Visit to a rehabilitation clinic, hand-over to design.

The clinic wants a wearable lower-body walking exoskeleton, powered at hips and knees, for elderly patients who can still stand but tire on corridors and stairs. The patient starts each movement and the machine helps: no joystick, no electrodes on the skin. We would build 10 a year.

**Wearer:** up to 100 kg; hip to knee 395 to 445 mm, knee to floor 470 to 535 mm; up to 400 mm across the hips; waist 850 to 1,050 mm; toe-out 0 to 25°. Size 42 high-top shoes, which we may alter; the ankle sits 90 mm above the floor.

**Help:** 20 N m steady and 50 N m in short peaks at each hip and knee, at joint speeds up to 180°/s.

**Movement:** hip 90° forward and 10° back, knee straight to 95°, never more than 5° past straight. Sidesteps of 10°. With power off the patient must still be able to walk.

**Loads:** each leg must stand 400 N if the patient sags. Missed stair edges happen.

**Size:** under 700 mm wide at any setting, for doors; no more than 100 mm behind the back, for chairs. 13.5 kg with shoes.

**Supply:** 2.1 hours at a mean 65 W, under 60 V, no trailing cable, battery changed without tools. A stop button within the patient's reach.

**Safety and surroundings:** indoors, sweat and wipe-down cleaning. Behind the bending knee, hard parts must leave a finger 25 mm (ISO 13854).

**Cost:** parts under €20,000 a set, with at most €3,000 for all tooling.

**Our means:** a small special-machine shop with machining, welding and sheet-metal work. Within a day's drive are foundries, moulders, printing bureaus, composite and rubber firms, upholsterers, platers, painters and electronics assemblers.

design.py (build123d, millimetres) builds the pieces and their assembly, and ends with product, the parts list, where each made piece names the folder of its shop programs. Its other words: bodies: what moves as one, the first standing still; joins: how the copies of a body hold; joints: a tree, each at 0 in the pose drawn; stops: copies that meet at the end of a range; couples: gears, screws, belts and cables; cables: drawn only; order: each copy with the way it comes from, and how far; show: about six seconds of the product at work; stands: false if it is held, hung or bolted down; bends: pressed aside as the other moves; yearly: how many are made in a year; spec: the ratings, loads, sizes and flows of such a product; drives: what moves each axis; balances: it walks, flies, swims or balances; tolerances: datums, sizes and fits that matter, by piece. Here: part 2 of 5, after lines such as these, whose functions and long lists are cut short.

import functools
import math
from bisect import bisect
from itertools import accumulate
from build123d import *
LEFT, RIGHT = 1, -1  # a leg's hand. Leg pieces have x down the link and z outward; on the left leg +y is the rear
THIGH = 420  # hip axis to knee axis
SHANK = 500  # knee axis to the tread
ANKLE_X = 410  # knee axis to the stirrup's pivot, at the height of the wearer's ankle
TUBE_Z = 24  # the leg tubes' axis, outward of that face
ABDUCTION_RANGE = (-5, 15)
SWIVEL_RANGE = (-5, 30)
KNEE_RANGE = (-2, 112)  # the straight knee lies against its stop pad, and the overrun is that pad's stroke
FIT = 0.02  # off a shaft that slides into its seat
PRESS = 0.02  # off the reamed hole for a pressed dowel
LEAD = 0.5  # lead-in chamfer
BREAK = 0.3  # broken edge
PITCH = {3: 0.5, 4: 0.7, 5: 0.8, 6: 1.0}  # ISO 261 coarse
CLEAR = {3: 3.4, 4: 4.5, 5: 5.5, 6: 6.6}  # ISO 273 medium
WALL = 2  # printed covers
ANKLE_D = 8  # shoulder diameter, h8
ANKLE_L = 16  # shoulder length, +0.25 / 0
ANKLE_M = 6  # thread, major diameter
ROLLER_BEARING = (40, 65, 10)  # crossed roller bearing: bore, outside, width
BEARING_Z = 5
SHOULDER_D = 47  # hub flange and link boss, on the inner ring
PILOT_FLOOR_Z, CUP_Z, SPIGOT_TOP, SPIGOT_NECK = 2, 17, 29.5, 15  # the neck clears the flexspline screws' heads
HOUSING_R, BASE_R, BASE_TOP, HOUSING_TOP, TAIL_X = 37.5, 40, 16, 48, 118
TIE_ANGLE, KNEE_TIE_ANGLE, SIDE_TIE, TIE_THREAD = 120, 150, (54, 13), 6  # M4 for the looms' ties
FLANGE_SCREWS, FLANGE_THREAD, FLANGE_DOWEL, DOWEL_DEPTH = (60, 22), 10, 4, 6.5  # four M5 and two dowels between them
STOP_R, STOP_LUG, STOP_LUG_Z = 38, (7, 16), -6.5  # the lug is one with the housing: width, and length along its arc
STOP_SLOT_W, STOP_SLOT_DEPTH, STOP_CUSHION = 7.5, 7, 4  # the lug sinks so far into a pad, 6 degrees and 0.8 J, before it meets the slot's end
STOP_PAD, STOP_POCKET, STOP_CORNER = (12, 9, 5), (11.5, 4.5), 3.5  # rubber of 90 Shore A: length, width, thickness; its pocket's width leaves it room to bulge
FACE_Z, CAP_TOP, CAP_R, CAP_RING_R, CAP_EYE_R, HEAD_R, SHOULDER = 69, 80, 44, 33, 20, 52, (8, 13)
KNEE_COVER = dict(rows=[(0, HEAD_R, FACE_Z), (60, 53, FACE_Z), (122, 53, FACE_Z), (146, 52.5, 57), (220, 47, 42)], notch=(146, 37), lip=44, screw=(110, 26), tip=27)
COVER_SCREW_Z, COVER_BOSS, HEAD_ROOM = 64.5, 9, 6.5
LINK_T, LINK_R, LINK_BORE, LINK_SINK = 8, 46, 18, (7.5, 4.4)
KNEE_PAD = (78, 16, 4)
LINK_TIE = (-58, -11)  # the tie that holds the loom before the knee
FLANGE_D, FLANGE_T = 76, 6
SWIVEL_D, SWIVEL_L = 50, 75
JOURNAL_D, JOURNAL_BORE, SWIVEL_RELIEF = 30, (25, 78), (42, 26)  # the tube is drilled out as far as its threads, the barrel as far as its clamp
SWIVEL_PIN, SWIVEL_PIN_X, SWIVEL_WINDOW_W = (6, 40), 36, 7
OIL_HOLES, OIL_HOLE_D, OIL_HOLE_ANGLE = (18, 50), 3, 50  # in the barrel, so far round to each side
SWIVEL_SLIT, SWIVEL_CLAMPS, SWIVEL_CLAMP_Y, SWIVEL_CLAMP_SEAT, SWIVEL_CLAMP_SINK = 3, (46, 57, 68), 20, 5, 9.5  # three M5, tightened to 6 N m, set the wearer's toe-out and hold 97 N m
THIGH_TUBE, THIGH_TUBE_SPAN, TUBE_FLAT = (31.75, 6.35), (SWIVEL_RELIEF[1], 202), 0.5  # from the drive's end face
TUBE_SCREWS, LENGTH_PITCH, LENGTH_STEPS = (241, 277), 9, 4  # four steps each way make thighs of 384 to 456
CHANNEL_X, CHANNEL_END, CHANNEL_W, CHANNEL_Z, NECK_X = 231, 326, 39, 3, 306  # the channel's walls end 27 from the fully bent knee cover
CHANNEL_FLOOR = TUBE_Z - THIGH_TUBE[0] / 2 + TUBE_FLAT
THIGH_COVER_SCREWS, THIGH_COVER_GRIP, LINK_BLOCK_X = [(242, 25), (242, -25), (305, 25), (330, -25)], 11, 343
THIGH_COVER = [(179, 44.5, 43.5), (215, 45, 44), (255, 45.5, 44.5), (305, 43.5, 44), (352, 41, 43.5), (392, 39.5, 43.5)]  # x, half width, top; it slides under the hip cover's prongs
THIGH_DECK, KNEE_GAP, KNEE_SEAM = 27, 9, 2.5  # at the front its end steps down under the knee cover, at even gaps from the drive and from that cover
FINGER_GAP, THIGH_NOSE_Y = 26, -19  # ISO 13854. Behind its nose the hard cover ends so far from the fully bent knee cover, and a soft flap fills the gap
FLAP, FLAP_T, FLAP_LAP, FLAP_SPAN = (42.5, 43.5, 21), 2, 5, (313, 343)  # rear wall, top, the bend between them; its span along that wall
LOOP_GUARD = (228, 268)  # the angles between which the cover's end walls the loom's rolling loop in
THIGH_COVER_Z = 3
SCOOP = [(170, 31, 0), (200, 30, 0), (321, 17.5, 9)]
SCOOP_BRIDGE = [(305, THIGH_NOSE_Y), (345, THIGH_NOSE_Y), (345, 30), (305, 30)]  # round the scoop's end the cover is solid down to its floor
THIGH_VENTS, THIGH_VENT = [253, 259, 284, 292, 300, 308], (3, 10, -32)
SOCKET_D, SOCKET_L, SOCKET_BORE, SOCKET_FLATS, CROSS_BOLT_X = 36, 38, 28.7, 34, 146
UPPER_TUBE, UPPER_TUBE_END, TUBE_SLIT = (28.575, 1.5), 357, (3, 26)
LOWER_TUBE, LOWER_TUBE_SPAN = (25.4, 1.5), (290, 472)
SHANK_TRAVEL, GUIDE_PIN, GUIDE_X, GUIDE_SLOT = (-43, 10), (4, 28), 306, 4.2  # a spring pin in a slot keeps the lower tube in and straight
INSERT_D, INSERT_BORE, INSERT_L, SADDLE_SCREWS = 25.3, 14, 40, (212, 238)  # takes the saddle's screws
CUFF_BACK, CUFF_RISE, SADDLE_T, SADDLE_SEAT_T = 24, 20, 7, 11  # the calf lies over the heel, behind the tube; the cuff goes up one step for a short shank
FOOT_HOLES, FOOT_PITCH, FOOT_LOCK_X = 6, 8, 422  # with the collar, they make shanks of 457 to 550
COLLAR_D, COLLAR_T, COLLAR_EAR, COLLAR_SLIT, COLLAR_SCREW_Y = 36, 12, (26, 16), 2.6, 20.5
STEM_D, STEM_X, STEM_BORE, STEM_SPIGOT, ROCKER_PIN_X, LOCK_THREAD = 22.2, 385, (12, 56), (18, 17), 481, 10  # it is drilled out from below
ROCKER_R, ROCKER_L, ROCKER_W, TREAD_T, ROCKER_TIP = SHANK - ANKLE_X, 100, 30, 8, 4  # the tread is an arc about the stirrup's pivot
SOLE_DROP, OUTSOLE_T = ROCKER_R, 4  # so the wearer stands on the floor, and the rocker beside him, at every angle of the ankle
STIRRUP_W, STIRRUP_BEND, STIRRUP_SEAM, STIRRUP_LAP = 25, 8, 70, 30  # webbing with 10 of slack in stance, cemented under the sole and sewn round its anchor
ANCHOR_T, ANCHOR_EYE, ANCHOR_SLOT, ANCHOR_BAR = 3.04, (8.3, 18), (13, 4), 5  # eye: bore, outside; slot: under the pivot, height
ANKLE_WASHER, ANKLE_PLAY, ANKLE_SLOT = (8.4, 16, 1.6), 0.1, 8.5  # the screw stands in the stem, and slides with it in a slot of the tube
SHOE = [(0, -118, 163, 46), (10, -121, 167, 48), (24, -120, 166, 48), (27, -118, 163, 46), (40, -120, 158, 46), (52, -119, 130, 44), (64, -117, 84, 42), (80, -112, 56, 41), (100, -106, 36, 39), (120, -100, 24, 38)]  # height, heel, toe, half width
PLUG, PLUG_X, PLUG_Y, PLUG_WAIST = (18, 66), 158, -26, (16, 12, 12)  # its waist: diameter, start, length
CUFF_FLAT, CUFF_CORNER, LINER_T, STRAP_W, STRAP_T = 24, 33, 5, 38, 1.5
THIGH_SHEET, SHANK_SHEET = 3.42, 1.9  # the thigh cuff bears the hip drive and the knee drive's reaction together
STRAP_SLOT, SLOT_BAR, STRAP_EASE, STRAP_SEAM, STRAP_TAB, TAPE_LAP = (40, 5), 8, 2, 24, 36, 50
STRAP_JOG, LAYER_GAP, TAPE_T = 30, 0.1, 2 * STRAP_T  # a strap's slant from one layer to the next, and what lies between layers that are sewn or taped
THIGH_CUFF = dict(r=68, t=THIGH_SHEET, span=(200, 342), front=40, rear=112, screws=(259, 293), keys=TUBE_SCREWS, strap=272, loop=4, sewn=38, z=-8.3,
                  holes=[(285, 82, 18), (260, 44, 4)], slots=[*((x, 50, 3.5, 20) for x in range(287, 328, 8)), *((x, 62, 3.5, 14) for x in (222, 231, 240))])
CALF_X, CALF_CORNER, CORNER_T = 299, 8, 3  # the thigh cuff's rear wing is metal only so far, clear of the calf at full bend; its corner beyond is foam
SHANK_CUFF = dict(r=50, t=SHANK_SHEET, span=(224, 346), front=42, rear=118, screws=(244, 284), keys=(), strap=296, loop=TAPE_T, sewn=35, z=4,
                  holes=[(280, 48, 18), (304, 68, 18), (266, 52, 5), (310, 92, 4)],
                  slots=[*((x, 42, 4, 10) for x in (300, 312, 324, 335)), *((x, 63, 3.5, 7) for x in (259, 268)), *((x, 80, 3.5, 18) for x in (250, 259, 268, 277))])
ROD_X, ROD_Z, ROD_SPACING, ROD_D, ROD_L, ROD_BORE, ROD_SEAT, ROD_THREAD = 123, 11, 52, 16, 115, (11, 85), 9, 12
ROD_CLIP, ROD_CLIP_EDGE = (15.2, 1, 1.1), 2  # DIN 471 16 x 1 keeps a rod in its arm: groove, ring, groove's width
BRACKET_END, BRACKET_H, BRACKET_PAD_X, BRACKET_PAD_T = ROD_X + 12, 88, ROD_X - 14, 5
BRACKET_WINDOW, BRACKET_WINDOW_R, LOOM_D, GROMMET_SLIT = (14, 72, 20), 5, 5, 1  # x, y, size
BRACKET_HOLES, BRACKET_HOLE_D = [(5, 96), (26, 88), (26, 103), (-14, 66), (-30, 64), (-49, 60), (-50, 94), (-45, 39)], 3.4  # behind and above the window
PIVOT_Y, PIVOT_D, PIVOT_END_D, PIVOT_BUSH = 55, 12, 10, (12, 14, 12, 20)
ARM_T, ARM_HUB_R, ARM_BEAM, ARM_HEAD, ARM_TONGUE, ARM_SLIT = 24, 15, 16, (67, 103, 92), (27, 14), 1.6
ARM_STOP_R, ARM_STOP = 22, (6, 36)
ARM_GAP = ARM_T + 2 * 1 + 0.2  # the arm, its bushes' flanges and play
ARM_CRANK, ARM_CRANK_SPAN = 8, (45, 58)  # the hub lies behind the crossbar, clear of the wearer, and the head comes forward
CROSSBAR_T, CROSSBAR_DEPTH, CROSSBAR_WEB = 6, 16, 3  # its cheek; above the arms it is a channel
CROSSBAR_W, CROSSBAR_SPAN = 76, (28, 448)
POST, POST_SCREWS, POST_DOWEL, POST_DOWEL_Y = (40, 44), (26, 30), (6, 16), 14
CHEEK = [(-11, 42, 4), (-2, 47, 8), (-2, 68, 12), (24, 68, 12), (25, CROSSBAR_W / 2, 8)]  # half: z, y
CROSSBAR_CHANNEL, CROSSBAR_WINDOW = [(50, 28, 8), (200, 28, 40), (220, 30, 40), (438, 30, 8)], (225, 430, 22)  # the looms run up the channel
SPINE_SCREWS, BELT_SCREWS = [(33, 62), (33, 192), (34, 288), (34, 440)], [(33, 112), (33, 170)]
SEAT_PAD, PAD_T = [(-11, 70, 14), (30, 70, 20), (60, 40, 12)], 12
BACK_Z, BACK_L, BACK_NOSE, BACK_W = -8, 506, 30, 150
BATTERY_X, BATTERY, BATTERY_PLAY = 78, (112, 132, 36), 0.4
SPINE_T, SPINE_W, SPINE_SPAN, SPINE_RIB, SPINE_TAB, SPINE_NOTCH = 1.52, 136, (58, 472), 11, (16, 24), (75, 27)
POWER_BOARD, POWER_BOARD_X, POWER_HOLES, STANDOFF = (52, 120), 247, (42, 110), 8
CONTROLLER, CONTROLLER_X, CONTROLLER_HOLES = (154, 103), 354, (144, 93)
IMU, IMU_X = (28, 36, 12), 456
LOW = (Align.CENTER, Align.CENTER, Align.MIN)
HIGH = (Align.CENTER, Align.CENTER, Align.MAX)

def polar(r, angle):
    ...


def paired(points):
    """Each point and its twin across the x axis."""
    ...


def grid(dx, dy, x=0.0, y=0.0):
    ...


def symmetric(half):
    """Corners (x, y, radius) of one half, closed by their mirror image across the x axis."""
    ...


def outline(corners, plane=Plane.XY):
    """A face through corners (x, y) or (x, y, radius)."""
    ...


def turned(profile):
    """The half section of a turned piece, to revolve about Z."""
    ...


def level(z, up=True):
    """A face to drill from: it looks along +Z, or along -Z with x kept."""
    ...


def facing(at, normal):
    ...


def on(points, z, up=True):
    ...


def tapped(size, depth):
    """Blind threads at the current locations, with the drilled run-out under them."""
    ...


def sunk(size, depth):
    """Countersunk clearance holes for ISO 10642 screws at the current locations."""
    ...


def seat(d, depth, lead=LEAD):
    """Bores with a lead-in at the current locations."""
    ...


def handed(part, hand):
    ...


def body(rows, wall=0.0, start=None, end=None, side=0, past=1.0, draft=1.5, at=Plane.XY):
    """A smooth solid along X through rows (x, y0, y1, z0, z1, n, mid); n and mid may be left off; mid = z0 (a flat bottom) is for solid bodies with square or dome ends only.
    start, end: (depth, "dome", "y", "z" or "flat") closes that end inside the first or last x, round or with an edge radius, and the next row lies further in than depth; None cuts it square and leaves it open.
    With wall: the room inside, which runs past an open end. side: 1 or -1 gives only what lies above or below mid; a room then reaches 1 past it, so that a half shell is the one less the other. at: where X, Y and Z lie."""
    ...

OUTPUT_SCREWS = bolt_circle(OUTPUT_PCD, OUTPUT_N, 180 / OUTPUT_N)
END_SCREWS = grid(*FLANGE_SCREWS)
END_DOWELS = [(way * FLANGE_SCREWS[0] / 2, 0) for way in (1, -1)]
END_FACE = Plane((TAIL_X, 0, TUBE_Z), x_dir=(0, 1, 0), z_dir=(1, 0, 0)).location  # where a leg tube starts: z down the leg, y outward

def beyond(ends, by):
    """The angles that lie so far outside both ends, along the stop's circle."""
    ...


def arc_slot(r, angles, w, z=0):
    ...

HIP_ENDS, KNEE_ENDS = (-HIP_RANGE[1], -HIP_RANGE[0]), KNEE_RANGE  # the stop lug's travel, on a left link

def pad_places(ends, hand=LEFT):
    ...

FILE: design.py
def output_face(ends):
    """What both links share: the boss that clamps the bearing's inner ring, the hub's pilot and screws, and the stop slot."""
    with Locations(level(0)):
        Cylinder(SHOULDER_D / 2, BEARING_Z, align=LOW)
    with Locations(level(BEARING_Z)):
        seat(ROLLER_BEARING[0], BEARING_Z - PILOT_FLOOR_Z)
        Hole(LINK_BORE / 2, BEARING_Z + LINK_T)
    with on(OUTPUT_SCREWS, -LINK_T, up=False):
        CounterBoreHole(CLEAR[4] / 2, LINK_SINK[0] / 2, LINK_SINK[1], LINK_T + PILOT_FLOOR_Z)
    extrude(arc_slot(STOP_R, beyond(ends, (STOP_LUG[1] - STOP_SLOT_W) / 2), STOP_SLOT_W), STOP_SLOT_DEPTH, dir=(0, 0, -1), mode=Mode.SUBTRACT)
    pocket = outline(symmetric([(way * STOP_PAD[0] / 2, STOP_POCKET[0] / 2, STOP_CORNER) for way in (-1, 1)]))
    for place in pad_places(ends):  # the pads lie on a ledge at each end
        extrude(place * pocket, STOP_POCKET[1], dir=(0, 0, -1), mode=Mode.SUBTRACT)


RODS = [(-ROD_Z + way * ROD_SPACING / 2, ROD_X) for way in (1, -1)]
BRACKET_POCKET = [(-38, 24, 6), (-45, 62, 20), (-45, 106, 10), (-6, 106, 10), (-6, 38, 8)]


@functools.cache
def side_bracket():
    top, bottom = -ROD_Z - BRACKET_H / 2, -ROD_Z + BRACKET_H / 2
    with BuildPart() as bracket:
        shape = [(-LINK_R, -LINK_R, LINK_R), (LINK_R, -LINK_R, LINK_R), (LINK_R, 22, 40), (bottom, 62, 30), (bottom, BRACKET_END, 6), (top, BRACKET_END, 6), (top, 62, 60), (-LINK_R, 18, 60)]
        extrude(outline(shape, Plane.XY.offset(-LINK_T)), LINK_T)
        extrude(outline([(bottom, BRACKET_PAD_X), (bottom, BRACKET_END, 6), (top, BRACKET_END, 6), (top, BRACKET_PAD_X)]), BRACKET_PAD_T)
        output_face(HIP_ENDS)
        with BuildSketch(Plane.XY.offset(-LINK_T)):  # the loom comes out here
            with Locations(BRACKET_WINDOW[:2]):
                RectangleRounded(BRACKET_WINDOW[2], BRACKET_WINDOW[2], BRACKET_WINDOW_R)
        extrude(amount=LINK_T, mode=Mode.SUBTRACT)
        extrude(outline(BRACKET_POCKET, Plane.XY.offset(-LINK_T)), LINK_T / 2, mode=Mode.SUBTRACT)
        with on(RODS, -LINK_T, up=False):
            seat(ROD_D, ROD_SEAT)
        with on(RODS, BRACKET_PAD_T):
            Hole(CLEAR[6] / 2, LINK_T)
        with on(BRACKET_HOLES, 0):
            Hole(BRACKET_HOLE_D / 2, LINK_T)
    return bracket.part


def make_left_side_bracket():
    return handed(side_bracket(), LEFT)


def make_right_side_bracket():
    return handed(side_bracket(), RIGHT)


def make_loom_grommet():
    with BuildPart() as grommet:
        with BuildSketch():
            RectangleRounded(BRACKET_WINDOW[2] - 0.1, BRACKET_WINDOW[2] - 0.1, BRACKET_WINDOW_R)
            Circle(LOOM_D / 2, mode=Mode.SUBTRACT)
            Rectangle(BRACKET_WINDOW[2], GROMMET_SLIT, align=(Align.MAX, Align.CENTER), mode=Mode.SUBTRACT)  # it opens for the loom, and grips it
        extrude(amount=LINK_T)
    return grommet.part


def from_knee(points):
    """Places measured from the hip, as the thigh link has them from the knee."""
    return [(x - THIGH, *rest) for x, *rest in points]


@functools.cache
def thigh_link():
    w, groove, ((ear_x, ear_y), _, (rear_x, _), (front_x, _)) = CHANNEL_W / 2, THIGH_TUBE[0] + 0.2, THIGH_COVER_SCREWS
    ears = lambda x, *rest: from_knee([(CHANNEL_X, ear_y + 5, 4), (ear_x + 6, ear_y + 5, 4), (ear_x + 16, w, 8), (x - 16, w, 8), (x - 6, ear_y + 5, 4), (x + 5, ear_y + 5, 4), *rest])
    rear, front = ears(rear_x, (rear_x + 15, w, 8), (LINK_BLOCK_X - 6, w, 3), (LINK_BLOCK_X, w - 14, 3)), ears(front_x, (LINK_BLOCK_X, w - 4, 3))  # the rear corner is cut along the fully bent knee cover, to leave a finger room
    with BuildPart() as link:
        extrude(outline(symmetric([(NECK_X - THIGH, w, 3), (LINK_BLOCK_X - THIGH, w, 80), (-16, LINK_R, 30), (LINK_R, LINK_R, LINK_R)]), Plane.XY.offset(-LINK_T)), LINK_T + CHANNEL_Z)
        with Locations((LINK_BLOCK_X - THIGH, 0, 0)):
            Box(THIGH, 3 * LINK_R, CHANNEL_Z, align=(Align.MIN, Align.CENTER, Align.MIN), mode=Mode.SUBTRACT)
        extrude(outline([*rear, *((x, -y, r) for x, y, r in reversed(front))], Plane.XY.offset(CHANNEL_Z)), CHANNEL_FLOOR - CHANNEL_Z)
        with Locations(*(((CHANNEL_X + CHANNEL_END) / 2 - THIGH, way * (w + groove / 2) / 2, CHANNEL_FLOOR) for way in (1, -1))):  # the walls take the tube's bending
            Box(CHANNEL_END - CHANNEL_X, w - groove / 2, TUBE_Z + 1 - CHANNEL_FLOOR, align=LOW)
        output_face(KNEE_ENDS)
        extrude(outline(symmetric([(-51, 16, 6), (-34, 21, 6)])), LINK_T / 2, dir=(0, 0, -1), mode=Mode.SUBTRACT)
        extrude(arc_slot(34, (-105, -48), 15), STOP_SLOT_DEPTH, dir=(0, 0, -1), mode=Mode.SUBTRACT)
        with on(from_knee((x, 0) for x in TUBE_SCREWS), CHANNEL_FLOOR):
            Hole(CLEAR[5] / 2, CHANNEL_FLOOR)
        with on(from_knee((x, 0) for x in THIGH_CUFF["screws"]), CHANNEL_FLOOR):
            Hole(5 / 2, CHANNEL_FLOOR)
        with on(from_knee(THIGH_COVER_SCREWS), CHANNEL_FLOOR):
            Hole(3 / 2, CHANNEL_FLOOR)
        with on([LINK_TIE], 0):
            Hole(4 / 2, LINK_T)
    return link.part


def make_left_thigh_link():
    return handed(thigh_link(), LEFT)


def make_right_thigh_link():
    return handed(thigh_link(), RIGHT)


def make_knee_pad():
    with BuildPart() as pad:
        Cylinder(KNEE_PAD[0] / 2, KNEE_PAD[2], align=LOW)
        Hole(KNEE_PAD[1] / 2)
    return pad.part


# ---------------------------------------------------------------- Thigh. Tubes and sockets have z down the leg and y outward


def end_flange(height):
    """Flats, screw holes and dowel holes of a flange on a drive's end face."""
    with Locations(*((0, way * (height + FLANGE_D) / 2, 0) for way in (1, -1))):
        Box(FLANGE_D, FLANGE_D, FLANGE_T, align=LOW, mode=Mode.SUBTRACT)
    with on(END_SCREWS, FLANGE_T):
        Hole(CLEAR[5] / 2, FLANGE_T)
    with on(END_DOWELS, FLANGE_T):
        Hole((FLANGE_DOWEL + FIT) / 2, FLANGE_T)


SWIVEL = [(SWIVEL_RELIEF[0], 0, LEAD), (FLANGE_D, 0, BREAK), (FLANGE_D, FLANGE_T, BREAK), (SWIVEL_D, FLANGE_T), (SWIVEL_D, SWIVEL_L, 1.5), (JOURNAL_D, SWIVEL_L, BREAK), (JOURNAL_D, SWIVEL_RELIEF[1]), SWIVEL_RELIEF]
CLAMP_SEATS = [facing((SWIVEL_CLAMP_SEAT, -SWIVEL_CLAMP_Y, z), (1, 0, 0)) for z in SWIVEL_CLAMPS]
OIL_SPOTS = [Rot(0, 0, way * OIL_HOLE_ANGLE) * facing((0, SWIVEL_D / 2, z), (0, 1, 0)) for z in OIL_HOLES for way in (1, -1)]
SWIVEL_SWING = (SWIVEL_RANGE[1] - SWIVEL_RANGE[0]) / 2
SWIVEL_WINDOW_L = SWIVEL_D * math.sin(math.radians(SWIVEL_SWING) + math.asin(SWIVEL_PIN[0] / SWIVEL_D))


def make_swivel_housing():
    with BuildPart() as housing:
        revolve(turned(SWIVEL), Axis.Z)
        end_flange(SWIVEL_D + 1)
        with BuildSketch(Plane.XZ):  # the stop pin's window, on the wearer's side
            with Locations((0, SWIVEL_PIN_X)):
                SlotOverall(SWIVEL_WINDOW_L, SWIVEL_WINDOW_W)
            with Locations((0, SWIVEL_L)):  # and the slit that the screws draw shut
                Rectangle(SWIVEL_SLIT, 2 * (SWIVEL_L - SWIVEL_PIN_X))
        extrude(amount=SWIVEL_D, mode=Mode.SUBTRACT)
        with Locations(*CLAMP_SEATS):
            Cylinder(SWIVEL_CLAMP_SINK / 2, SWIVEL_D, align=LOW, mode=Mode.SUBTRACT)
            Hole(CLEAR[5] / 2, SWIVEL_CLAMP_SEAT)
            Hole(5 / 2, SWIVEL_D)
        with Locations(*OIL_SPOTS):
            Hole(OIL_HOLE_D / 2, SWIVEL_D / 4)
    return housing.part


THIGH_BORE, LENGTH_TRAVEL = THIGH_TUBE[0] - 2 * THIGH_TUBE[1], LENGTH_STEPS * LENGTH_PITCH
THIGH_PROFILE = [(JOURNAL_BORE[0], THIGH_TUBE_SPAN[0]), (JOURNAL_D - FIT, THIGH_TUBE_SPAN[0], LEAD), (JOURNAL_D - FIT, SWIVEL_L), (THIGH_TUBE[0], SWIVEL_L),
                 (THIGH_TUBE[0], THIGH_TUBE_SPAN[1], LEAD), (THIGH_BORE, THIGH_TUBE_SPAN[1]), (THIGH_BORE, JOURNAL_BORE[1] + 1.1), JOURNAL_BORE]
LENGTH_HOLE_Z = [x - TAIL_X for x in range(TUBE_SCREWS[0] - LENGTH_TRAVEL, TUBE_SCREWS[1] + LENGTH_TRAVEL + 1, LENGTH_PITCH)]


def swivel_pin(hand):
    """The stop pin's place in the thigh tube: it starts in the far wall and points at the wearer."""
    return Pos(0, 0, SWIVEL_PIN_X) * Rot(0, 0, hand * sum(SWIVEL_RANGE) / 2) * Rot(90, 0, 0) * Pos(0, 0, 1 - JOURNAL_D / 2)


def thigh_tube(hand):
    with BuildPart() as tube:
        revolve(turned(THIGH_PROFILE), Axis.Z)
        with Locations((0, -THIGH_TUBE[0] / 2, SWIVEL_L + 1)):  # the flat that lies on the link
            Box(THIGH_TUBE[0], 2 * TUBE_FLAT, THIGH_TUBE_SPAN[1], align=LOW, mode=Mode.SUBTRACT)
        with Locations(*(facing((0, -THIGH_TUBE[0] / 2, z), (0, -1, 0)) for z in LENGTH_HOLE_Z)):
            Hole(5 / 2, THIGH_TUBE[0] / 2)
        with Locations(swivel_pin(hand)):
            Cylinder((SWIVEL_PIN[0] - PRESS) / 2, 2 * SWIVEL_PIN[1], mode=Mode.SUBTRACT)
    return tube.part


def make_left_thigh_tube():
    return thigh_tube(LEFT)


def make_right_thigh_tube():
    return thigh_tube(RIGHT)


KNEE_SIDE = KNEE_COVER["rows"][1][1]


def from_bent_knee(gap, y):
    """The place on the thigh, at y, that lies so far from the side of the fully bent knee cover."""
    along, across = polar(1, KNEE_RANGE[1] + 90)
    return THIGH + (KNEE_SIDE + gap - across * y) / along, y


def flap_plan(grow=0.0):
    """The flap from outside: square ends on its bend and rear wall, slanted ones on top."""
    (start, end), bend, front = FLAP_SPAN, FLAP[0] - FLAP[2] - 1, THIGH_NOSE_Y - FLAP_LAP - grow
    return [(start - grow, HEAD_R), (start - grow, bend - grow), from_bent_knee(FINGER_GAP + FLAP_LAP + grow, bend - grow), from_bent_knee(FINGER_GAP + FLAP_LAP + grow, front),
            from_bent_knee(KNEE_SEAM, front), from_bent_knee(KNEE_SEAM, bend - FLAP_LAP), (end, bend), (end, HEAD_R)]


def flap_section(inset):
    wall, top, r = (size - inset for size in FLAP)
    return outline([(-HEAD_R, THIGH_COVER_Z), (wall, THIGH_COVER_Z), (wall, top, r), (-HEAD_R, top)], Plane.YZ)


def flap_seat(depth, grow=0.0):
    """All that lies over the flap's plan and less deep than this under its outside."""
    with BuildPart() as rind:
        extrude(outline(flap_plan(grow), Plane.XY.offset(THIGH_COVER_Z)), FACE_Z)
        extrude(flap_section(depth), THIGH, dir=(1, 0, 0), mode=Mode.SUBTRACT)
    return rind.part


@functools.cache
def knee_flap():
    with BuildPart() as flap:
        add(flap_seat(FLAP_T))
        extrude(flap_section(0), THIGH, dir=(1, 0, 0), mode=Mode.INTERSECT)
    return flap.part


def make_left_knee_flap():
    return handed(knee_flap(), LEFT)


def make_right_knee_flap():
    return handed(knee_flap(), RIGHT)


@functools.cache
def thigh_cover():
    rows = [(x, -w, w, 2 * THIGH_COVER_Z - top, top, 5, THIGH_COVER_Z) for x, w, top in THIGH_COVER]
    floor = TUBE_Z + 1.5 + WALL

    def scoop(grow):
        with BuildPart() as trough:
            loft([outline(symmetric([(x + (grow + flare) * (r > 0), w + grow + flare, r and r + grow) for x, w, r in SCOOP]), Plane.XY.offset(z))
                  for z, flare in ((floor - grow, -6), (THIGH_COVER[0][2] + 2, 0))], ruled=True)
        return trough.part

    def knee_sweep(grow):
        """Where the knee cover's head turns."""
        with BuildPart() as sweep:
            with Locations((THIGH, 0, THIGH_DECK - grow)):
                Cylinder(HEAD_R + KNEE_SEAM + grow, FACE_Z, align=LOW)
        return sweep.part

    with BuildPart() as room:
        add(body(rows, WALL, side=1))
        add([scoop(WALL), knee_sweep(WALL), flap_seat(FLAP_T + WALL, WALL)], mode=Mode.SUBTRACT)
        extrude(outline(SCOOP_BRIDGE, Plane.XY.offset(floor - WALL)), FACE_Z, mode=Mode.SUBTRACT)
        with on(THIGH_COVER_SCREWS, CHANNEL_FLOOR):
            Cylinder(COVER_BOSS / 2, FACE_Z, align=LOW, mode=Mode.SUBTRACT)
    with BuildPart() as cover:
        add(body(rows, side=1))
        add(room.part, mode=Mode.SUBTRACT)
        add([scoop(0), knee_sweep(0), flap_seat(FLAP_T)], mode=Mode.SUBTRACT)
        guard = [(BASE_R + KNEE_GAP + out, z) for out, z in ((-WALL, THIGH_COVER_Z), (WALL, THIGH_COVER_Z), (WALL, THIGH_DECK), (-WALL, THIGH_DECK))]
        revolve(Pos(THIGH, 0) * Rot(0, 0, LOOP_GUARD[0]) * outline(guard, Plane.XZ), Axis((THIGH, 0, 0), (0, 0, 1)), LOOP_GUARD[1] - LOOP_GUARD[0])
        with Locations(END_FACE):  # room for barrel and tube in the shortest thigh
            Cylinder(SWIVEL_D / 2 + 1, SWIVEL_L + LENGTH_TRAVEL + 1, align=LOW, mode=Mode.SUBTRACT)
            Cylinder(THIGH_TUBE[0] / 2 + 0.6, THIGH_TUBE_SPAN[1] + LENGTH_TRAVEL + 1, align=LOW, mode=Mode.SUBTRACT)
        with Locations((THIGH, 0, 0)):  # room for the knee drive, and for a finger behind it
            Cylinder(BASE_R + KNEE_GAP, 2 * FACE_Z, mode=Mode.SUBTRACT)
        extrude(outline([from_bent_knee(FINGER_GAP, HEAD_R), from_bent_knee(FINGER_GAP, THIGH_NOSE_Y), (THIGH, THIGH_NOSE_Y), (THIGH, HEAD_R)]), FACE_Z, mode=Mode.SUBTRACT)
        with BuildSketch(Plane.XY.offset(floor + 2)):
            with Locations(*((x, THIGH_VENT[2]) for x in THIGH_VENTS)):
                SlotOverall(THIGH_VENT[1], THIGH_VENT[0], rotation=90)
        extrude(amount=FACE_Z, mode=Mode.SUBTRACT)
        with on(THIGH_COVER_SCREWS, FACE_Z):
            CounterBoreHole(CLEAR[3] / 2, HEAD_ROOM / 2, FACE_Z - CHANNEL_FLOOR - THIGH_COVER_GRIP, FACE_Z - CHANNEL_FLOOR)
    return cover.part


def make_left_thigh_cover():
    return handed(thigh_cover(), LEFT)


def make_right_thigh_cover():
    return handed(thigh_cover(), RIGHT)


def make_cuff_spacer():
    first, last = THIGH_CUFF["screws"]
    with BuildPart() as spacer:
        extrude(outline(symmetric([(CHANNEL_X, CUFF_FLAT / 2, 5), (last + 12, CUFF_FLAT / 2, 5)]), Plane.XY.offset(THIGH_CUFF["z"])), CHANNEL_Z - THIGH_CUFF["z"])
        with on([(first, 0), (last, 0)], CHANNEL_Z):
            Hole(CLEAR[5] / 2)
        with on([(x, 0) for x in TUBE_SCREWS], CHANNEL_Z):  # the tube's screws back out into these, and stay captive
            Hole(6)
    return spacer.part


# ---------------------------------------------------------------- Cuffs, liners and straps


def wing_frame(cuff, way):
    """The axis that a cuff's rear (1) or front (-1) wing is rolled about."""
    return Pos(0, way * CUFF_FLAT / 2, cuff["z"] - cuff["t"] - cuff["r"])


def on_wing(cuff, way, x, angle, r):
    """A place on a wing, at an angle from its flat and a radius, looking outward."""
    return wing_frame(cuff, way) * Rot(-way * angle, 0, 0) * Pos(x, 0, r)


def wings(cuff, inner, thick, span, angles, mode=Mode.ADD):
    """Sheet rolled about both wings' axes: (from, to) degrees at the rear and at the front."""
    for way, (start, end) in zip((1, -1), angles):
        edge = on_wing(cuff, way, 0, start, 0) * outline([(span[0], inner), (span[1], inner), (span[1], inner + thick), (span[0], inner + thick)], Plane.XZ)
        revolve(edge, Axis(wing_frame(cuff, way).position, (-way, 0, 0)), end - start, mode=mode)


def round_corners(cuff, mid, span, angles, corner):
    """Rounds the wings' four corners, square to the rolled sheet whose middle lies at radius mid."""
    for way, angle in zip((1, -1), angles):
        for x, inward in ((span[0], 1), (span[1], -1)):
            arc = [(inward * (corner - u), v - corner) for u, v in (polar(corner + 0.1, 90 * k / 8) for k in range(9))]
            rest = [(inward * corner, 3), (-inward * 3, 3), (-inward * 3, -corner)]
            faces = []
            for r in (mid * 0.7, mid * 1.2):
                curve, back = ([(u, way * r * math.tan((v + corner / 2) / mid), r) for u, v in points] for points in (arc, rest))
                rim = Wire([Edge.make_spline([Vector(p) for p in curve]), *(Edge.make_line(a, b) for a, b in zip([curve[-1], *back], [*back, curve[0]]))])
                faces.append(on_wing(cuff, way, x, angle - math.degrees(corner / 2 / mid), 0) * Face(rim))
            loft(faces, ruled=True, mode=Mode.SUBTRACT)


def wing_place(cuff, x, girth):
    """Where a perforation lies that is so far round from the cuff's middle line, toward the rear."""
    mid = cuff["r"] + cuff["t"] / 2
    return on_wing(cuff, 1 if girth > 0 else -1, x, math.degrees((abs(girth) - CUFF_FLAT / 2) / mid), mid)


def short_of_edge(cuff, by):
    """The angles so far short of the rear and the front wing's edge."""
    return [cuff[wing] - math.degrees(by / cuff["r"]) for wing in ("rear", "front")]


def perforations(cuff):
    """x, girth, width and length of the holes, the vents and the strap's two slots."""
    girths = [way * (CUFF_FLAT / 2 + math.radians(a) * (cuff["r"] + cuff["t"] / 2)) for way, a in zip((1, -1), short_of_edge(cuff, SLOT_BAR + STRAP_SLOT[1] / 2))]
    return [*((x, girth, d, d) for x, girth, d in cuff["holes"]), *cuff["slots"], *((cuff["strap"], girth, *STRAP_SLOT) for girth in girths)]


def cuff_shell(cuff, thick):
    span, angles, mid = cuff["span"], (cuff["rear"], cuff["front"]), cuff["r"] + cuff["t"] / 2
    with BuildPart() as shell:
        with Locations((sum(span) / 2, 0, cuff["z"] - cuff["t"])):
            Box(span[1] - span[0], CUFF_FLAT, thick, align=LOW)
        wings(cuff, cuff["r"], thick, span, [(0, a) for a in angles])
        round_corners(cuff, mid, span, angles, CUFF_CORNER)
        with on([(x, 0) for x in cuff["screws"] + cuff["keys"]], cuff["z"]):
            Hole(CLEAR[5] / 2, thick)
        for x, girth, w, length in perforations(cuff):
            loft([wing_place(cuff, x, girth) * Pos(0, 0, r) * perforation(w, length * (mid + r) / mid, length == w) for r in (-2 * thick, thick)], ruled=True, mode=Mode.SUBTRACT)
    return shell.part


@functools.cache
def thigh_cuff():
    cuff, root = THIGH_CUFF, CUFF_FLAT / 2 - CALF_CORNER
    with BuildPart() as shell:
        add(cuff_shell(cuff, THIGH_SHEET))
        extrude(outline([(CALF_X, THIGH), (CALF_X, root, CALF_CORNER), (THIGH, root), (THIGH, THIGH)]), THIGH, both=True, mode=Mode.SUBTRACT)
        fillet(shell.edges().filter_by(Axis.Z).filter_by_position(Axis.Y, root - 1, root + 1).sort_by(Axis.X)[-1], CALF_CORNER)
        round_corners(cuff, cuff["r"] + cuff["t"] / 2, (cuff["span"][0], CALF_X), [cuff["rear"]], CALF_CORNER)
    return shell.part


@functools.cache
def cuff_corner():
    with BuildPart() as corner:
        add(cuff_shell(THIGH_CUFF, CORNER_T))
        with Locations((CALF_X + LAYER_GAP, CUFF_FLAT / 2, 0)):
            Box(THIGH, THIGH, THIGH, align=(Align.MIN, Align.MIN, Align.MAX), mode=Mode.INTERSECT)
    return corner.part

def perforation(w, length, round_hole):
    return Face(Wire.make_ellipse(w / 2, length / 2)) if round_hole else outline([(x, y, min(w / 2 - 0.25, length / 5)) for x, y in ((-w / 2, -length / 2), (w / 2, -length / 2), (w / 2, length / 2), (-w / 2, length / 2))])


LINER_RIM, LINER_HOLE = 4, 12  # the foam shows round the shell's edge


def liner_size(cuff):
    more = math.degrees(LINER_RIM / cuff["r"])
    return (cuff["span"][0] - LINER_RIM, cuff["span"][1] + LINER_RIM), (cuff["rear"] + more, cuff["front"] + more)


def liner_notches(cuff):
    """The span that the strap's way takes out of the liner, and the angles at which it starts."""
    return [cuff["strap"] - way * STRAP_SLOT[0] / 2 for way in (1, -1)], short_of_edge(cuff, SLOT_BAR + STRAP_SLOT[1])


def cuff_liner(cuff):
    span, angles = liner_size(cuff)
    with BuildPart() as liner:
        with Locations((sum(span) / 2, 0, cuff["z"] - cuff["t"])):
            Box(span[1] - span[0], CUFF_FLAT, LINER_T, align=HIGH)
        wings(cuff, cuff["r"] - LINER_T, LINER_T, span, [(0, a) for a in angles])
        round_corners(cuff, cuff["r"] - LINER_T / 2, span, angles, CUFF_CORNER)
        way_through, starts = liner_notches(cuff)
        wings(cuff, cuff["r"] - 2 * LINER_T, 3 * LINER_T, way_through, [(a, a + 30) for a in starts], Mode.SUBTRACT)
        with on([(x, 0) for x in cuff["screws"] + cuff["keys"]], cuff["z"] - cuff["t"]):
            Hole(LINER_HOLE / 2, LINER_T)
    return liner.part


def strap_end(cuff):
    """The angle on the rear wing's side at which the strap's free end lies."""
    return short_of_edge(cuff, SLOT_BAR - STRAP_SEAM - 2 * STRAP_EASE)[0]


def strap_halves(cuff):
    """A strap from its middle to the rear and to the front: lengths of flats, and rolls (angle, inner radius).
    Each half goes out through its wing's slot and doubles back. The rear one is sewn down; the front one comes round the leg again, and is pulled tight."""
    r, loop = cuff["r"], cuff["loop"]
    rear, front = (180 - a for a in short_of_edge(cuff, SLOT_BAR - STRAP_EASE))
    through = lambda angle: [CUFF_FLAT / 2, (angle, r - STRAP_T), STRAP_EASE, (-180, loop / 2), STRAP_EASE]
    return [*through(rear), (-math.degrees(STRAP_SEAM / cuff["sewn"]), cuff["sewn"])], [*through(front), (-front, r + loop), CUFF_FLAT, (strap_end(cuff) - 180, r + loop)]


def strap_middle(cuff):
    return Pos(cuff["strap"], 0, cuff["z"] - cuff["t"] - 2 * cuff["r"])


def webbing(here, w, runs):
    """Adds a strap that starts along the y of a place: lengths of flats, and rolls (angle, inner radius)."""
    across = outline([(-w / 2, 0), (w / 2, 0), (w / 2, STRAP_T), (-w / 2, STRAP_T)], Plane.XZ)
    for run in runs:
        if isinstance(run, tuple):
            angle, r = run
            centre = Pos(0, 0, r + STRAP_T if angle > 0 else -r)
            revolve(here * across, Axis((here * centre).position, Plane(here).x_dir * angle), abs(angle))
            here = here * centre * Rot(angle, 0, 0) * centre.inverse()
        else:
            extrude(here * across, run, dir=Plane(here).y_dir)
            here = here * Pos(0, run, 0)


def jog(by):
    """The runs that shift a strap sideways: toward its z, or if negative away from it."""
    angle, turn = math.copysign(STRAP_JOG, by), math.radians(STRAP_JOG)
    return [(angle, STRAP_T), (abs(by) - 3 * STRAP_T * (1 - math.cos(turn))) / math.sin(turn), (-angle, STRAP_T)]


def leg_strap(cuff):
    with BuildPart() as strap:
        for turn, half in zip((0, 180), strap_halves(cuff)):
            webbing(strap_middle(cuff) * Rot(0, 0, turn), STRAP_W, half)
    return strap.part


def make_strap_tab():
    with BuildPart() as tab:
        with BuildSketch():
            RectangleRounded(STRAP_W, STRAP_TAB, 4)
        extrude(amount=STRAP_T)
    return tab.part


def make_left_thigh_cuff():
    return handed(thigh_cuff(), LEFT)


def make_right_thigh_cuff():
    return handed(thigh_cuff(), RIGHT)


def make_left_cuff_corner():
    return handed(cuff_corner(), LEFT)


def make_right_cuff_corner():
    return handed(cuff_corner(), RIGHT)


def make_left_shank_cuff():
    return handed(cuff_shell(SHANK_CUFF, SHANK_SHEET), LEFT)


def make_right_shank_cuff():
    return handed(cuff_shell(SHANK_CUFF, SHANK_SHEET), RIGHT)


def make_left_thigh_liner():
    return handed(cuff_liner(THIGH_CUFF), LEFT)


def make_right_thigh_liner():
    return handed(cuff_liner(THIGH_CUFF), RIGHT)


def make_left_shank_liner():
    return handed(cuff_liner(SHANK_CUFF), LEFT)


def make_right_shank_liner():
    return handed(cuff_liner(SHANK_CUFF), RIGHT)


def make_thigh_strap():
    return leg_strap(THIGH_CUFF)


def make_shank_strap():
    return leg_strap(SHANK_CUFF)


# ---------------------------------------------------------------- Shank and foot

SOCKET = [(20, 0), (FLANGE_D, 0), (FLANGE_D, FLANGE_T), (SOCKET_D, FLANGE_T), (SOCKET_D, SOCKET_L, LEAD), (SOCKET_BORE, SOCKET_L, LEAD), (SOCKET_BORE, FLANGE_T), (20, FLANGE_T)]
SOCKET_FLAT_Z = CROSS_BOLT_X - TAIL_X - 8
CROSS_HOLE = 5.1
CROSS_BOLT, CLIP_PEG = (facing((SOCKET_FLATS / 2, 0, x - TAIL_X), (1, 0, 0)) for x in (CROSS_BOLT_X, PLUG_X + PLUG_WAIST[1] + PLUG_WAIST[2] / 2))


def make_shank_socket():
    with BuildPart() as socket:
        revolve(turned(SOCKET), Axis.Z)
        end_flange(SOCKET_D + 1)
        with Locations(*((way * (SOCKET_FLATS + SOCKET_D) / 2, 0, SOCKET_FLAT_Z) for way in (1, -1))):  # seats for the cross bolt and its nut
            Box(SOCKET_D, SOCKET_D, SOCKET_L, align=LOW, mode=Mode.SUBTRACT)
        with Locations(CROSS_BOLT):
            Hole(CROSS_HOLE / 2, SOCKET_D)
    return socket.part


def make_upper_shank_tube():
    (d, wall), end = UPPER_TUBE, UPPER_TUBE_END - TAIL_X
    with BuildPart() as tube:
        revolve(turned([(d - 2 * wall, FLANGE_T), (d, FLANGE_T), (d, end), (d - 2 * wall, end)]), Axis.Z)
        with Locations(CROSS_BOLT, CLIP_PEG):
            Hole(CROSS_HOLE / 2, SOCKET_D)
        with Locations(*(facing((0, -d / 2, x - TAIL_X), (0, -1, 0)) for x in SADDLE_SCREWS)):
            Hole(CLEAR[5] / 2, d / 2)
        with BuildSketch(Plane.XZ):  # the slit that the collar draws shut
            with Locations((0, end)):
                SlotOverall(2 * TUBE_SLIT[1], TUBE_SLIT[0], rotation=90)
            with Locations((0, GUIDE_X - TAIL_X + sum(SHANK_TRAVEL) / 2)):
                SlotCenterToCenter(SHANK_TRAVEL[1] - SHANK_TRAVEL[0], GUIDE_SLOT, rotation=90)
        extrude(amount=d, mode=Mode.SUBTRACT)
    return tube.part


INSERT = [(INSERT_BORE, -INSERT_L / 2), (INSERT_D, -INSERT_L / 2, LEAD), (INSERT_D, INSERT_L / 2, LEAD), (INSERT_BORE, INSERT_L / 2)]
INSERT_HOLES = [way * (SADDLE_SCREWS[1] - SADDLE_SCREWS[0]) / 2 for way in (1, -1)]


def make_tube_insert():
    with BuildPart() as insert:
        revolve(turned(INSERT), Axis.Z)
        with Locations(*(facing((0, -INSERT_D / 2, z), (0, -1, 0)) for z in INSERT_HOLES)):
            Hole(5 / 2, INSERT_D / 2)
    return insert.part


FOOT_HOLE_Z = [FOOT_LOCK_X - TAIL_X + k * FOOT_PITCH for k in range(FOOT_HOLES)]
ANKLE_SPAN = (ANKLE_X - TAIL_X, ANKLE_X - TAIL_X + (FOOT_HOLES - 1) * FOOT_PITCH)  # the pivot at the shortest and the longest setting
GUIDE_HOLE = facing((0, -UPPER_TUBE[0] / 2, GUIDE_X - TAIL_X), (0, -1, 0))


def make_lower_shank_tube():
    (d, wall), (start, end) = LOWER_TUBE, (x - TAIL_X for x in LOWER_TUBE_SPAN)
    with BuildPart() as tube:
        revolve(turned([(d - 2 * wall, start), (d, start), (d, end), (d - 2 * wall, end)]), Axis.Z)
        with Locations(*(facing((0, d / 2, z), (0, 1, 0)) for z in FOOT_HOLE_Z)):
            Hole(CLEAR[4] / 2, d / 2)
        with BuildSketch(Plane.XZ):
            with Locations((0, sum(ANKLE_SPAN) / 2)):
                SlotCenterToCenter(ANKLE_SPAN[1] - ANKLE_SPAN[0], ANKLE_SLOT, rotation=90)
        extrude(amount=d, mode=Mode.SUBTRACT)
        with Locations(GUIDE_HOLE):
            Hole(GUIDE_PIN[0] / 2, 2 * d)
    return tube.part


COLLAR_SCREW = facing((COLLAR_SCREW_Y, COLLAR_EAR[1] / 2, COLLAR_T / 2), (0, 1, 0))


def make_shank_collar():
    with BuildPart() as collar:
        with BuildSketch() as shape:
            Circle(COLLAR_D / 2)
            add(outline(symmetric([(0, COLLAR_EAR[1] / 2), (COLLAR_EAR[0], COLLAR_EAR[1] / 2, 2)])))
            fillet([v for v in shape.vertices() if abs(math.hypot(v.X, v.Y) - COLLAR_D / 2) < 0.01 and abs(abs(v.Y) - COLLAR_EAR[1] / 2) < 0.01], 3.5)
            Circle(SOCKET_BORE / 2, mode=Mode.SUBTRACT)
            Rectangle(COLLAR_D, COLLAR_SLIT, align=(Align.MIN, Align.CENTER), mode=Mode.SUBTRACT)
        extrude(amount=COLLAR_T)
        with Locations(COLLAR_SCREW):
            Hole(CLEAR[4] / 2, COLLAR_EAR[1] / 2)
            Hole(4 / 2, COLLAR_EAR[1])
    return collar.part


SADDLE_HOLES = [(x - up, CUFF_BACK) for x in SHANK_CUFF["screws"] for up in (0, CUFF_RISE)]
SADDLE_SPAN = (SADDLE_SCREWS[0] - 9, SADDLE_SCREWS[1] + 9, SHANK_CUFF["screws"][1] + 9)  # its top, the end of its seat, and its end


@functools.cache
def cuff_saddle():
    (top, seat_end, end), w, z = SADDLE_SPAN, CUFF_FLAT / 2, SHANK_CUFF["z"]
    with BuildPart() as saddle:
        extrude(outline([(top, -w, 3), (seat_end, -w, 3), (seat_end, CUFF_BACK - w + 2, 6), (end, CUFF_BACK - w + 2, 3), (end, CUFF_BACK + w - 2, 3), (top, CUFF_BACK + w - 2, 3)], Plane.XY.offset(z)), SADDLE_SEAT_T)
        with Locations((seat_end, 0, z + SADDLE_T)):
            Box(end, 4 * CUFF_BACK, SADDLE_T, align=(Align.MIN, Align.CENTER, Align.MIN), mode=Mode.SUBTRACT)
        with Locations((top, CUFF_BACK - w + 2, z + SADDLE_T)):
            Box(2 * end, CUFF_BACK, SADDLE_T, align=(Align.CENTER, Align.MIN, Align.MIN), mode=Mode.SUBTRACT)
        with Locations(END_FACE):
            Cylinder(UPPER_TUBE[0] / 2, SHANK, align=LOW, mode=Mode.SUBTRACT)
        with on([(x, 0) for x in SADDLE_SCREWS], z, up=False):
            sunk(5, SADDLE_SEAT_T)
        with on(SADDLE_HOLES, z, up=False):
            Hole(5 / 2, SADDLE_T)
    return saddle.part


def make_left_cuff_saddle():
    return handed(cuff_saddle(), LEFT)


def make_right_cuff_saddle():
    return handed(cuff_saddle(), RIGHT)


def make_plug_clip():
    """Two open rings, for the shank tube and for the waist of the insole's plug."""
    d, _, long = PLUG_WAIST
    with BuildPart() as clip:
        with BuildSketch():
            Circle(UPPER_TUBE[0] / 2 + 2.6)
            with Locations((PLUG_Y / 2 - 2, 0)):
                Rectangle(10, 10)
            with Locations((PLUG_Y, 0)):
                Circle(d / 2 + 1.6)
                Circle(d / 2, mode=Mode.SUBTRACT)
                Rectangle(d, d - 1.6, align=(Align.MAX, Align.CENTER), mode=Mode.SUBTRACT)
            Circle(UPPER_TUBE[0] / 2, mode=Mode.SUBTRACT)
            Rectangle(UPPER_TUBE[0], UPPER_TUBE[0] - 4, align=(Align.MIN, Align.CENTER), mode=Mode.SUBTRACT)
        extrude(amount=long)
        with Locations(facing((-UPPER_TUBE[0] / 2, 0, long / 2), (1, 0, 0))):  # a peg that locates it in the tube
            Cylinder(CROSS_HOLE / 2 - 0.1, 2 * UPPER_TUBE[1])
    return clip.part


STEM_END = LOWER_TUBE_SPAN[1] - TAIL_X
STEM_TIP = STEM_END + STEM_SPIGOT[1]
STEM = [(0, STEM_X - TAIL_X), (STEM_D, STEM_X - TAIL_X, LEAD), (STEM_D, STEM_END), (STEM_SPIGOT[0] - FIT, STEM_END), (STEM_SPIGOT[0] - FIT, STEM_TIP, LEAD),
        (STEM_BORE[0], STEM_TIP), (STEM_BORE[0], STEM_TIP - STEM_BORE[1]), (0, STEM_TIP - STEM_BORE[1])]
STEM_LOCK, STEM_PIVOT = facing((0, STEM_D / 2, FOOT_HOLE_Z[0]), (0, 1, 0)), facing((0, -STEM_D / 2, ANKLE_SPAN[0]), (0, -1, 0))
ANKLE_SEAT = TUBE_Z - LOWER_TUBE[0] / 2  # a washer, the anchor and a second washer lie between the tube and the screw's head
ANCHOR_Z = ANKLE_SEAT - ANKLE_WASHER[2] - ANKLE_PLAY - ANCHOR_T
ANKLE_HEAD_Z = ANCHOR_Z - ANKLE_PLAY - ANKLE_WASHER[2]
ANKLE_PILOT = ANKLE_HEAD_Z + ANKLE_L - (TUBE_Z - STEM_D / 2)  # the shoulder stands so deep in the stem, and no thread is bent
ROCKER_Z = TUBE_Z - ROCKER_W / 2
ROCKER_PIN = facing((0, -ROCKER_W / 2, ROCKER_PIN_X - TAIL_X), (0, -1, 0))  # a spring pin through rocker and stem


def make_foot_stem():
    with BuildPart() as stem:
        revolve(turned(STEM), Axis.Z)
        with Locations(STEM_LOCK):
            tapped(4, LOCK_THREAD)
        with Locations(STEM_PIVOT):
            CounterBoreHole(ANKLE_M / 2, ANKLE_D / 2, ANKLE_PILOT, STEM_D)
        with Locations(ROCKER_PIN):
            Hole(GUIDE_PIN[0] / 2, ROCKER_W)
    return stem.part


ROCKER_CENTRE, ROCKER_TOP = SHANK - ROCKER_R, LOWER_TUBE_SPAN[1]
ROCKER_ANGLE = math.degrees(math.asin(ROCKER_L / 2 / ROCKER_R))


def make_rocker_foot():
    r = ROCKER_R - TREAD_T
    toe_x, toe_y = polar(r, ROCKER_ANGLE)
    with BuildPart() as rocker:
        extrude(outline(symmetric([(ROCKER_TOP, 16, 20), (ROCKER_CENTRE + toe_x - ROCKER_TIP, toe_y, 2), (SHANK, toe_y)]), Plane.XY.offset(ROCKER_Z)), ROCKER_W)
        with Locations((ROCKER_CENTRE, 0, ROCKER_Z)):
            Cylinder(r, ROCKER_W, align=LOW, mode=Mode.INTERSECT)
        with Locations(facing((ROCKER_TOP, 0, TUBE_Z), (-1, 0, 0))):
            Hole(STEM_SPIGOT[0] / 2, ROCKER_W)
        with Locations(END_FACE * ROCKER_PIN):
            Hole(GUIDE_PIN[0] / 2, ROCKER_W + 1)
    return rocker.part


def make_rocker_tread():
    with BuildPart() as tread:
        edge = Pos(ROCKER_CENTRE, 0) * Rot(0, 0, -ROCKER_ANGLE) * outline([(ROCKER_R - TREAD_T, ROCKER_Z), (ROCKER_R, ROCKER_Z), (ROCKER_R, ROCKER_Z + ROCKER_W), (ROCKER_R - TREAD_T, ROCKER_Z + ROCKER_W)], Plane.XZ)
        revolve(edge, Axis((ROCKER_CENTRE, 0, 0), (0, 0, 1)), 2 * ROCKER_ANGLE)
    return tread.part


SOLE_X = SOLE_DROP - OUTSOLE_T  # the shoe's underside, below the pivot
ANCHOR_BAR_X = ANCHOR_SLOT[0] + ANCHOR_SLOT[1]
STIRRUP_END = ANCHOR_Z - STRAP_T - STIRRUP_BEND - STIRRUP_SEAM
STIRRUP_START = Plane((SOLE_X, 0, STIRRUP_END), x_dir=(0, -1, 0), z_dir=(-1, 0, 0)).location  # its y runs outward under the sole, its z up


def make_stirrup_anchor():
    (bore, eye), (top, high) = ANCHOR_EYE, ANCHOR_SLOT
    w = (STIRRUP_W + high) / 2 + ANCHOR_BAR
    with BuildPart() as anchor:
        with BuildSketch(Plane.XY.offset(ANCHOR_Z)):
            add(outline(symmetric([(-eye / 2, eye / 3, eye / 2), (top - ANCHOR_BAR, w, 8), (ANCHOR_BAR_X + ANCHOR_BAR, w, 5)])))
            Circle(bore / 2, mode=Mode.SUBTRACT)
            with Locations((top + high / 2, 0)):
                SlotCenterToCenter(STIRRUP_W, high, rotation=90, mode=Mode.SUBTRACT)
        extrude(amount=ANCHOR_T)
    return anchor.part


def stirrup_runs():
    """The seam under the sole, the bend round its edge, the rise, the turn over the anchor's bar, and the end that is sewn down."""
    return [STIRRUP_SEAM, (90, STIRRUP_BEND), SOLE_X - STRAP_T - STIRRUP_BEND - ANCHOR_BAR_X, (-180, ANCHOR_T / 2), ANCHOR_BAR + STRAP_EASE, *jog(LAYER_GAP - ANCHOR_T), STIRRUP_LAP]


def make_stirrup():
    with BuildPart() as strap:
        webbing(STIRRUP_START, STIRRUP_W, stirrup_runs())
    return strap.part


# The shoe has x toward its toe, y across and z up from its underside; its stirrup leaves on the +y side of the left one


def last(height, heel, toe, half, inset=0.0):
    """The shoe's outline at one height."""
    ribs = [(0.0, 0.0), (0.03, 0.45), (0.12, 0.78), (0.3, 0.84), (0.5, 0.92), (0.7, 1.0), (0.87, 0.82), (0.97, 0.42), (1.0, 0.0)]
    side = [(heel + inset + (toe - heel - 2 * inset) * u, (half - inset) * v) for u, v in ribs]
    return Face(Wire([Edge.make_spline([Vector(x, y, height) for x, y in symmetric(side)], periodic=True, parameters=list(range(2 * len(ribs) - 1)))]))


def make_outsole():
    with BuildPart() as sole:
        extrude(last(*SHOE[0], inset=-1), OUTSOLE_T, dir=(0, 0, -1))
    return sole.part


# ---------------------------------------------------------------- Pelvis. Plates have x up, y to the left and z to the rear

ROD = [(0, 0), (ROD_D - FIT, 0, LEAD), (ROD_D - FIT, ROD_L, LEAD), (ROD_BORE[0], ROD_L), (ROD_BORE[0], ROD_L - ROD_BORE[1]), (0, ROD_L - ROD_BORE[1])]
ROD_GROOVE = (ROD_L - ROD_CLIP_EDGE - ROD_CLIP[2], ROD_L - ROD_CLIP_EDGE)


def make_width_rod():
    with BuildPart() as rod:
        revolve(turned(ROD), Axis.Z)
        revolve(turned([(ROD_CLIP[0], ROD_GROOVE[0]), (ROD_D, ROD_GROOVE[0]), (ROD_D, ROD_GROOVE[1]), (ROD_CLIP[0], ROD_GROOVE[1])]), Axis.Z, mode=Mode.SUBTRACT)
        with Locations(level(0, up=False)):
            tapped(6, ROD_THREAD)
    return rod.part


ARM_CLAMPS = paired([((ARM_HEAD[0] + ARM_HEAD[1]) / 2, ARM_HEAD[2] / 2 - 5.5)])
ARM_WINDOW = (ARM_HEAD[0] + 8, ARM_HEAD[1] - 6, 13)
ARM_FRONT = -ARM_T / 2 - ARM_CRANK  # the head's front face


def make_abduction_arm():
    """x runs out from the pivot, z along it. Each rod is pinched in a slit bore."""
    neck, end, height = ARM_HEAD
    with BuildPart() as arm:
        shape = [(-ARM_TONGUE[0], ARM_TONGUE[1] / 2, 2), (-15, ARM_TONGUE[1] / 2, 4.5), (-8, ARM_HUB_R, 8), (10, ARM_HUB_R, 12), (24, ARM_BEAM / 2, 12), (neck, ARM_BEAM / 2, 6), (neck, height / 2, 3), (end, height / 2, 3)]
        extrude(outline(symmetric(shape), Plane.XY.offset(ARM_FRONT)), ARM_T + ARM_CRANK)
        with Locations((ARM_CRANK_SPAN[0], 0, ARM_FRONT)):
            Box(2 * end, 2 * height, ARM_CRANK, align=(Align.MAX, Align.CENTER, Align.MIN), mode=Mode.SUBTRACT)
        with Locations((ARM_CRANK_SPAN[1], 0, ARM_FRONT + ARM_T)):
            Box(2 * end, 2 * height, ARM_CRANK, align=(Align.MIN, Align.CENTER, Align.MIN), mode=Mode.SUBTRACT)
        extrude(outline(symmetric([(ARM_WINDOW[0], ARM_WINDOW[2], 6), (ARM_WINDOW[1], ARM_WINDOW[2], 6)])), ARM_T, both=True, mode=Mode.SUBTRACT)
        with Locations(level(ARM_T / 2)):
            seat(PIVOT_BUSH[1], ARM_T)
        with Locations(*(facing((end, way * ROD_SPACING / 2, -ARM_CRANK), (1, 0, 0)) for way in (1, -1))):
            seat(ROD_D, end - neck)
        with Locations(*(((neck + end) / 2, way * (ROD_SPACING + height) / 2, -ARM_CRANK) for way in (1, -1))):
            Box(end, height, ARM_SLIT, mode=Mode.SUBTRACT)
        with on(ARM_CLAMPS, ARM_FRONT + ARM_T):
            Hole(CLEAR[5] / 2, ARM_T / 2)
            Hole(5 / 2, ARM_T)
    return arm.part


PIVOT = [(0, -CROSSBAR_T), (PIVOT_END_D - FIT, -CROSSBAR_T, LEAD), (PIVOT_END_D - FIT, 0), (PIVOT_D - FIT, 0, BREAK), (PIVOT_D - FIT, ARM_GAP - 0.1, BREAK), (PIVOT_END_D + FIT, ARM_GAP - 0.1),
         (PIVOT_END_D + FIT, ARM_GAP - 0.1 + CROSSBAR_T, LEAD), (0, ARM_GAP - 0.1 + CROSSBAR_T)]


def make_abduction_pin():
    with BuildPart() as pin:
        revolve(turned(PIVOT), Axis.Z)
    return pin.part


def arm_stop(angle, way):
    """Where a dowel stands that the left arm's tongue meets at that abduction."""
    along, across = polar(1, angle), polar(1, angle + 90)
    out, up = (-ARM_STOP_R * a - way * (ARM_TONGUE[1] + ARM_STOP[0]) / 2 * b for a, b in zip(along, across))
    return ROD_Z + up, PIVOT_Y + out


PIVOTS = paired([(ROD_Z, PIVOT_Y)])
ARM_STOPS = paired([arm_stop(ABDUCTION_RANGE[0], -1), arm_stop(ABDUCTION_RANGE[1], 1)])
POST_HOLES = grid(POST_SCREWS[1], POST_SCREWS[0], ROD_Z)
SPINE_HOLES = paired([(z, y) for y, z in SPINE_SCREWS])
BELT_HOLES = paired([(z, y) for y, z in BELT_SCREWS])
POST_DOWELS = paired([(ROD_Z, POST_DOWEL_Y)])  # they carry the hips' torque across the joint
POST_SINK, POST_TOP = (9.5, 5.5), 2 * CROSSBAR_T + ARM_GAP - CROSSBAR_DEPTH
PLATE_TIES = dict(left=(33, -1), right=(-33, 1), switch=(0, 1))  # each eye's y, and the side on which its cable lies


def make_crossbar():
    (foot, top), w, (start, end, window) = CROSSBAR_SPAN, CROSSBAR_W / 2, CROSSBAR_WINDOW
    with BuildPart() as bar:
        extrude(outline(symmetric([*CHEEK, (top, w, 6)])), CROSSBAR_T)
        extrude(outline(symmetric([(CHEEK[0][0], POST[0] / 2, 6), (foot, POST[0] / 2, 8), (foot, w, 3), (top, w, 6)])), CROSSBAR_DEPTH)
        extrude(outline(symmetric(CROSSBAR_CHANNEL), Plane.XY.offset(CROSSBAR_WEB)), CROSSBAR_DEPTH, mode=Mode.SUBTRACT)
        extrude(outline(symmetric([(start, window, 8), (end, window, 8)])), CROSSBAR_WEB, mode=Mode.SUBTRACT)
        with on(PIVOTS, CROSSBAR_T):
            seat(PIVOT_END_D, CROSSBAR_T)
        with on(ARM_STOPS, CROSSBAR_T):
            Hole((ARM_STOP[0] - PRESS) / 2, CROSSBAR_T)
        with on(POST_DOWELS, CROSSBAR_DEPTH):
            Hole((POST_DOWEL[0] - PRESS) / 2, CROSSBAR_DEPTH)
        with on(POST_HOLES + BELT_HOLES, CROSSBAR_DEPTH):
            Hole(5 / 2, CROSSBAR_DEPTH)
        with on(SPINE_HOLES, CROSSBAR_DEPTH):
            Hole(4 / 2, CROSSBAR_DEPTH)
    return bar.part


def make_rear_plate():
    """Its z runs forward from its rear face."""
    with BuildPart() as plate:
        half = [(ROD_Z - POST[1] / 2, 38, 12), (ROD_Z - 13, PIVOT_Y + 13, 11), (ROD_Z + 13, PIVOT_Y + 13, 11), (ROD_Z + POST[1] / 2, 38, 12)]
        extrude(outline(symmetric(half)), CROSSBAR_T)
        with BuildSketch():  # the post that spaces it from the crossbar
            with Locations((ROD_Z, 0)):
                RectangleRounded(POST[1], POST[0], 6)
        extrude(amount=POST_TOP)
        with on(POST_DOWELS, POST_TOP):
            Hole((POST_DOWEL[0] + FIT) / 2, POST_TOP)
        with on(PIVOTS, CROSSBAR_T):
            seat(PIVOT_END_D, CROSSBAR_T)
        with on(ARM_STOPS, CROSSBAR_T):
            Hole(ARM_STOP[0] / 2 + 0.1, CROSSBAR_T)
        with on(POST_HOLES, 0, up=False):
            CounterBoreHole(CLEAR[5] / 2, POST_SINK[0] / 2, POST_SINK[1], POST_TOP)
        with on([(ROD_Z, y) for y, _ in PLATE_TIES.values()], 0, up=False):
            tapped(4, TIE_THREAD + 2 * PITCH[4])
    return plate.part


def make_seat_pad():
    with BuildPart() as pad:
        extrude(outline(symmetric(SEAT_PAD)), PAD_T, dir=(0, 0, -1))
    return pad.part


# ---------------------------------------------------------------- Back unit

POWER_POSTS = grid(*POWER_HOLES, POWER_BOARD_X)
CONTROLLER_POSTS = grid(*CONTROLLER_HOLES, CONTROLLER_X)
IMU_SCREWS = paired([(IMU_X, IMU[1] / 2 + 4)])
SPINE_FIXINGS = [(x - BACK_Z, y) for x, y in SPINE_HOLES]
SPINE_WINDOWS = [(193, 286, 26), (306, 436, 26)]  # the looms come up through the first
CLINCH_HOLE = {3: 4.2, 4: 5.4}
BATTERY_SOCKET, BATTERY_SOCKET_X, SOCKET_SCREW_PITCH, BATTERY_Z = (34, 9, 16), 160, 22, SPINE_T + BATTERY[2] / 2
SOCKET_SCREWS = [facing((BATTERY_SOCKET_X + way * SOCKET_SCREW_PITCH / 2, -SPINE_W / 2, BATTERY_Z), (0, -1, 0)) for way in (1, -1)]
BATTERY_END = SPINE_T - SPINE_W / 2 + BATTERY_SOCKET[1]  # its plug end; the other lies flush in the cover's left side
BATTERY_FACE = BATTERY_END + BATTERY[1]
BATTERY_KEY = (2, 3, 28)  # a rib off the middle of the bay: height, width, z
LATCH_W, LATCH_T, LATCH_L, LATCH_HEAD, LATCH_BARB, LATCH_Y = 16, 2, 30, (16, 8), 0.8, 71  # the pack's own catch
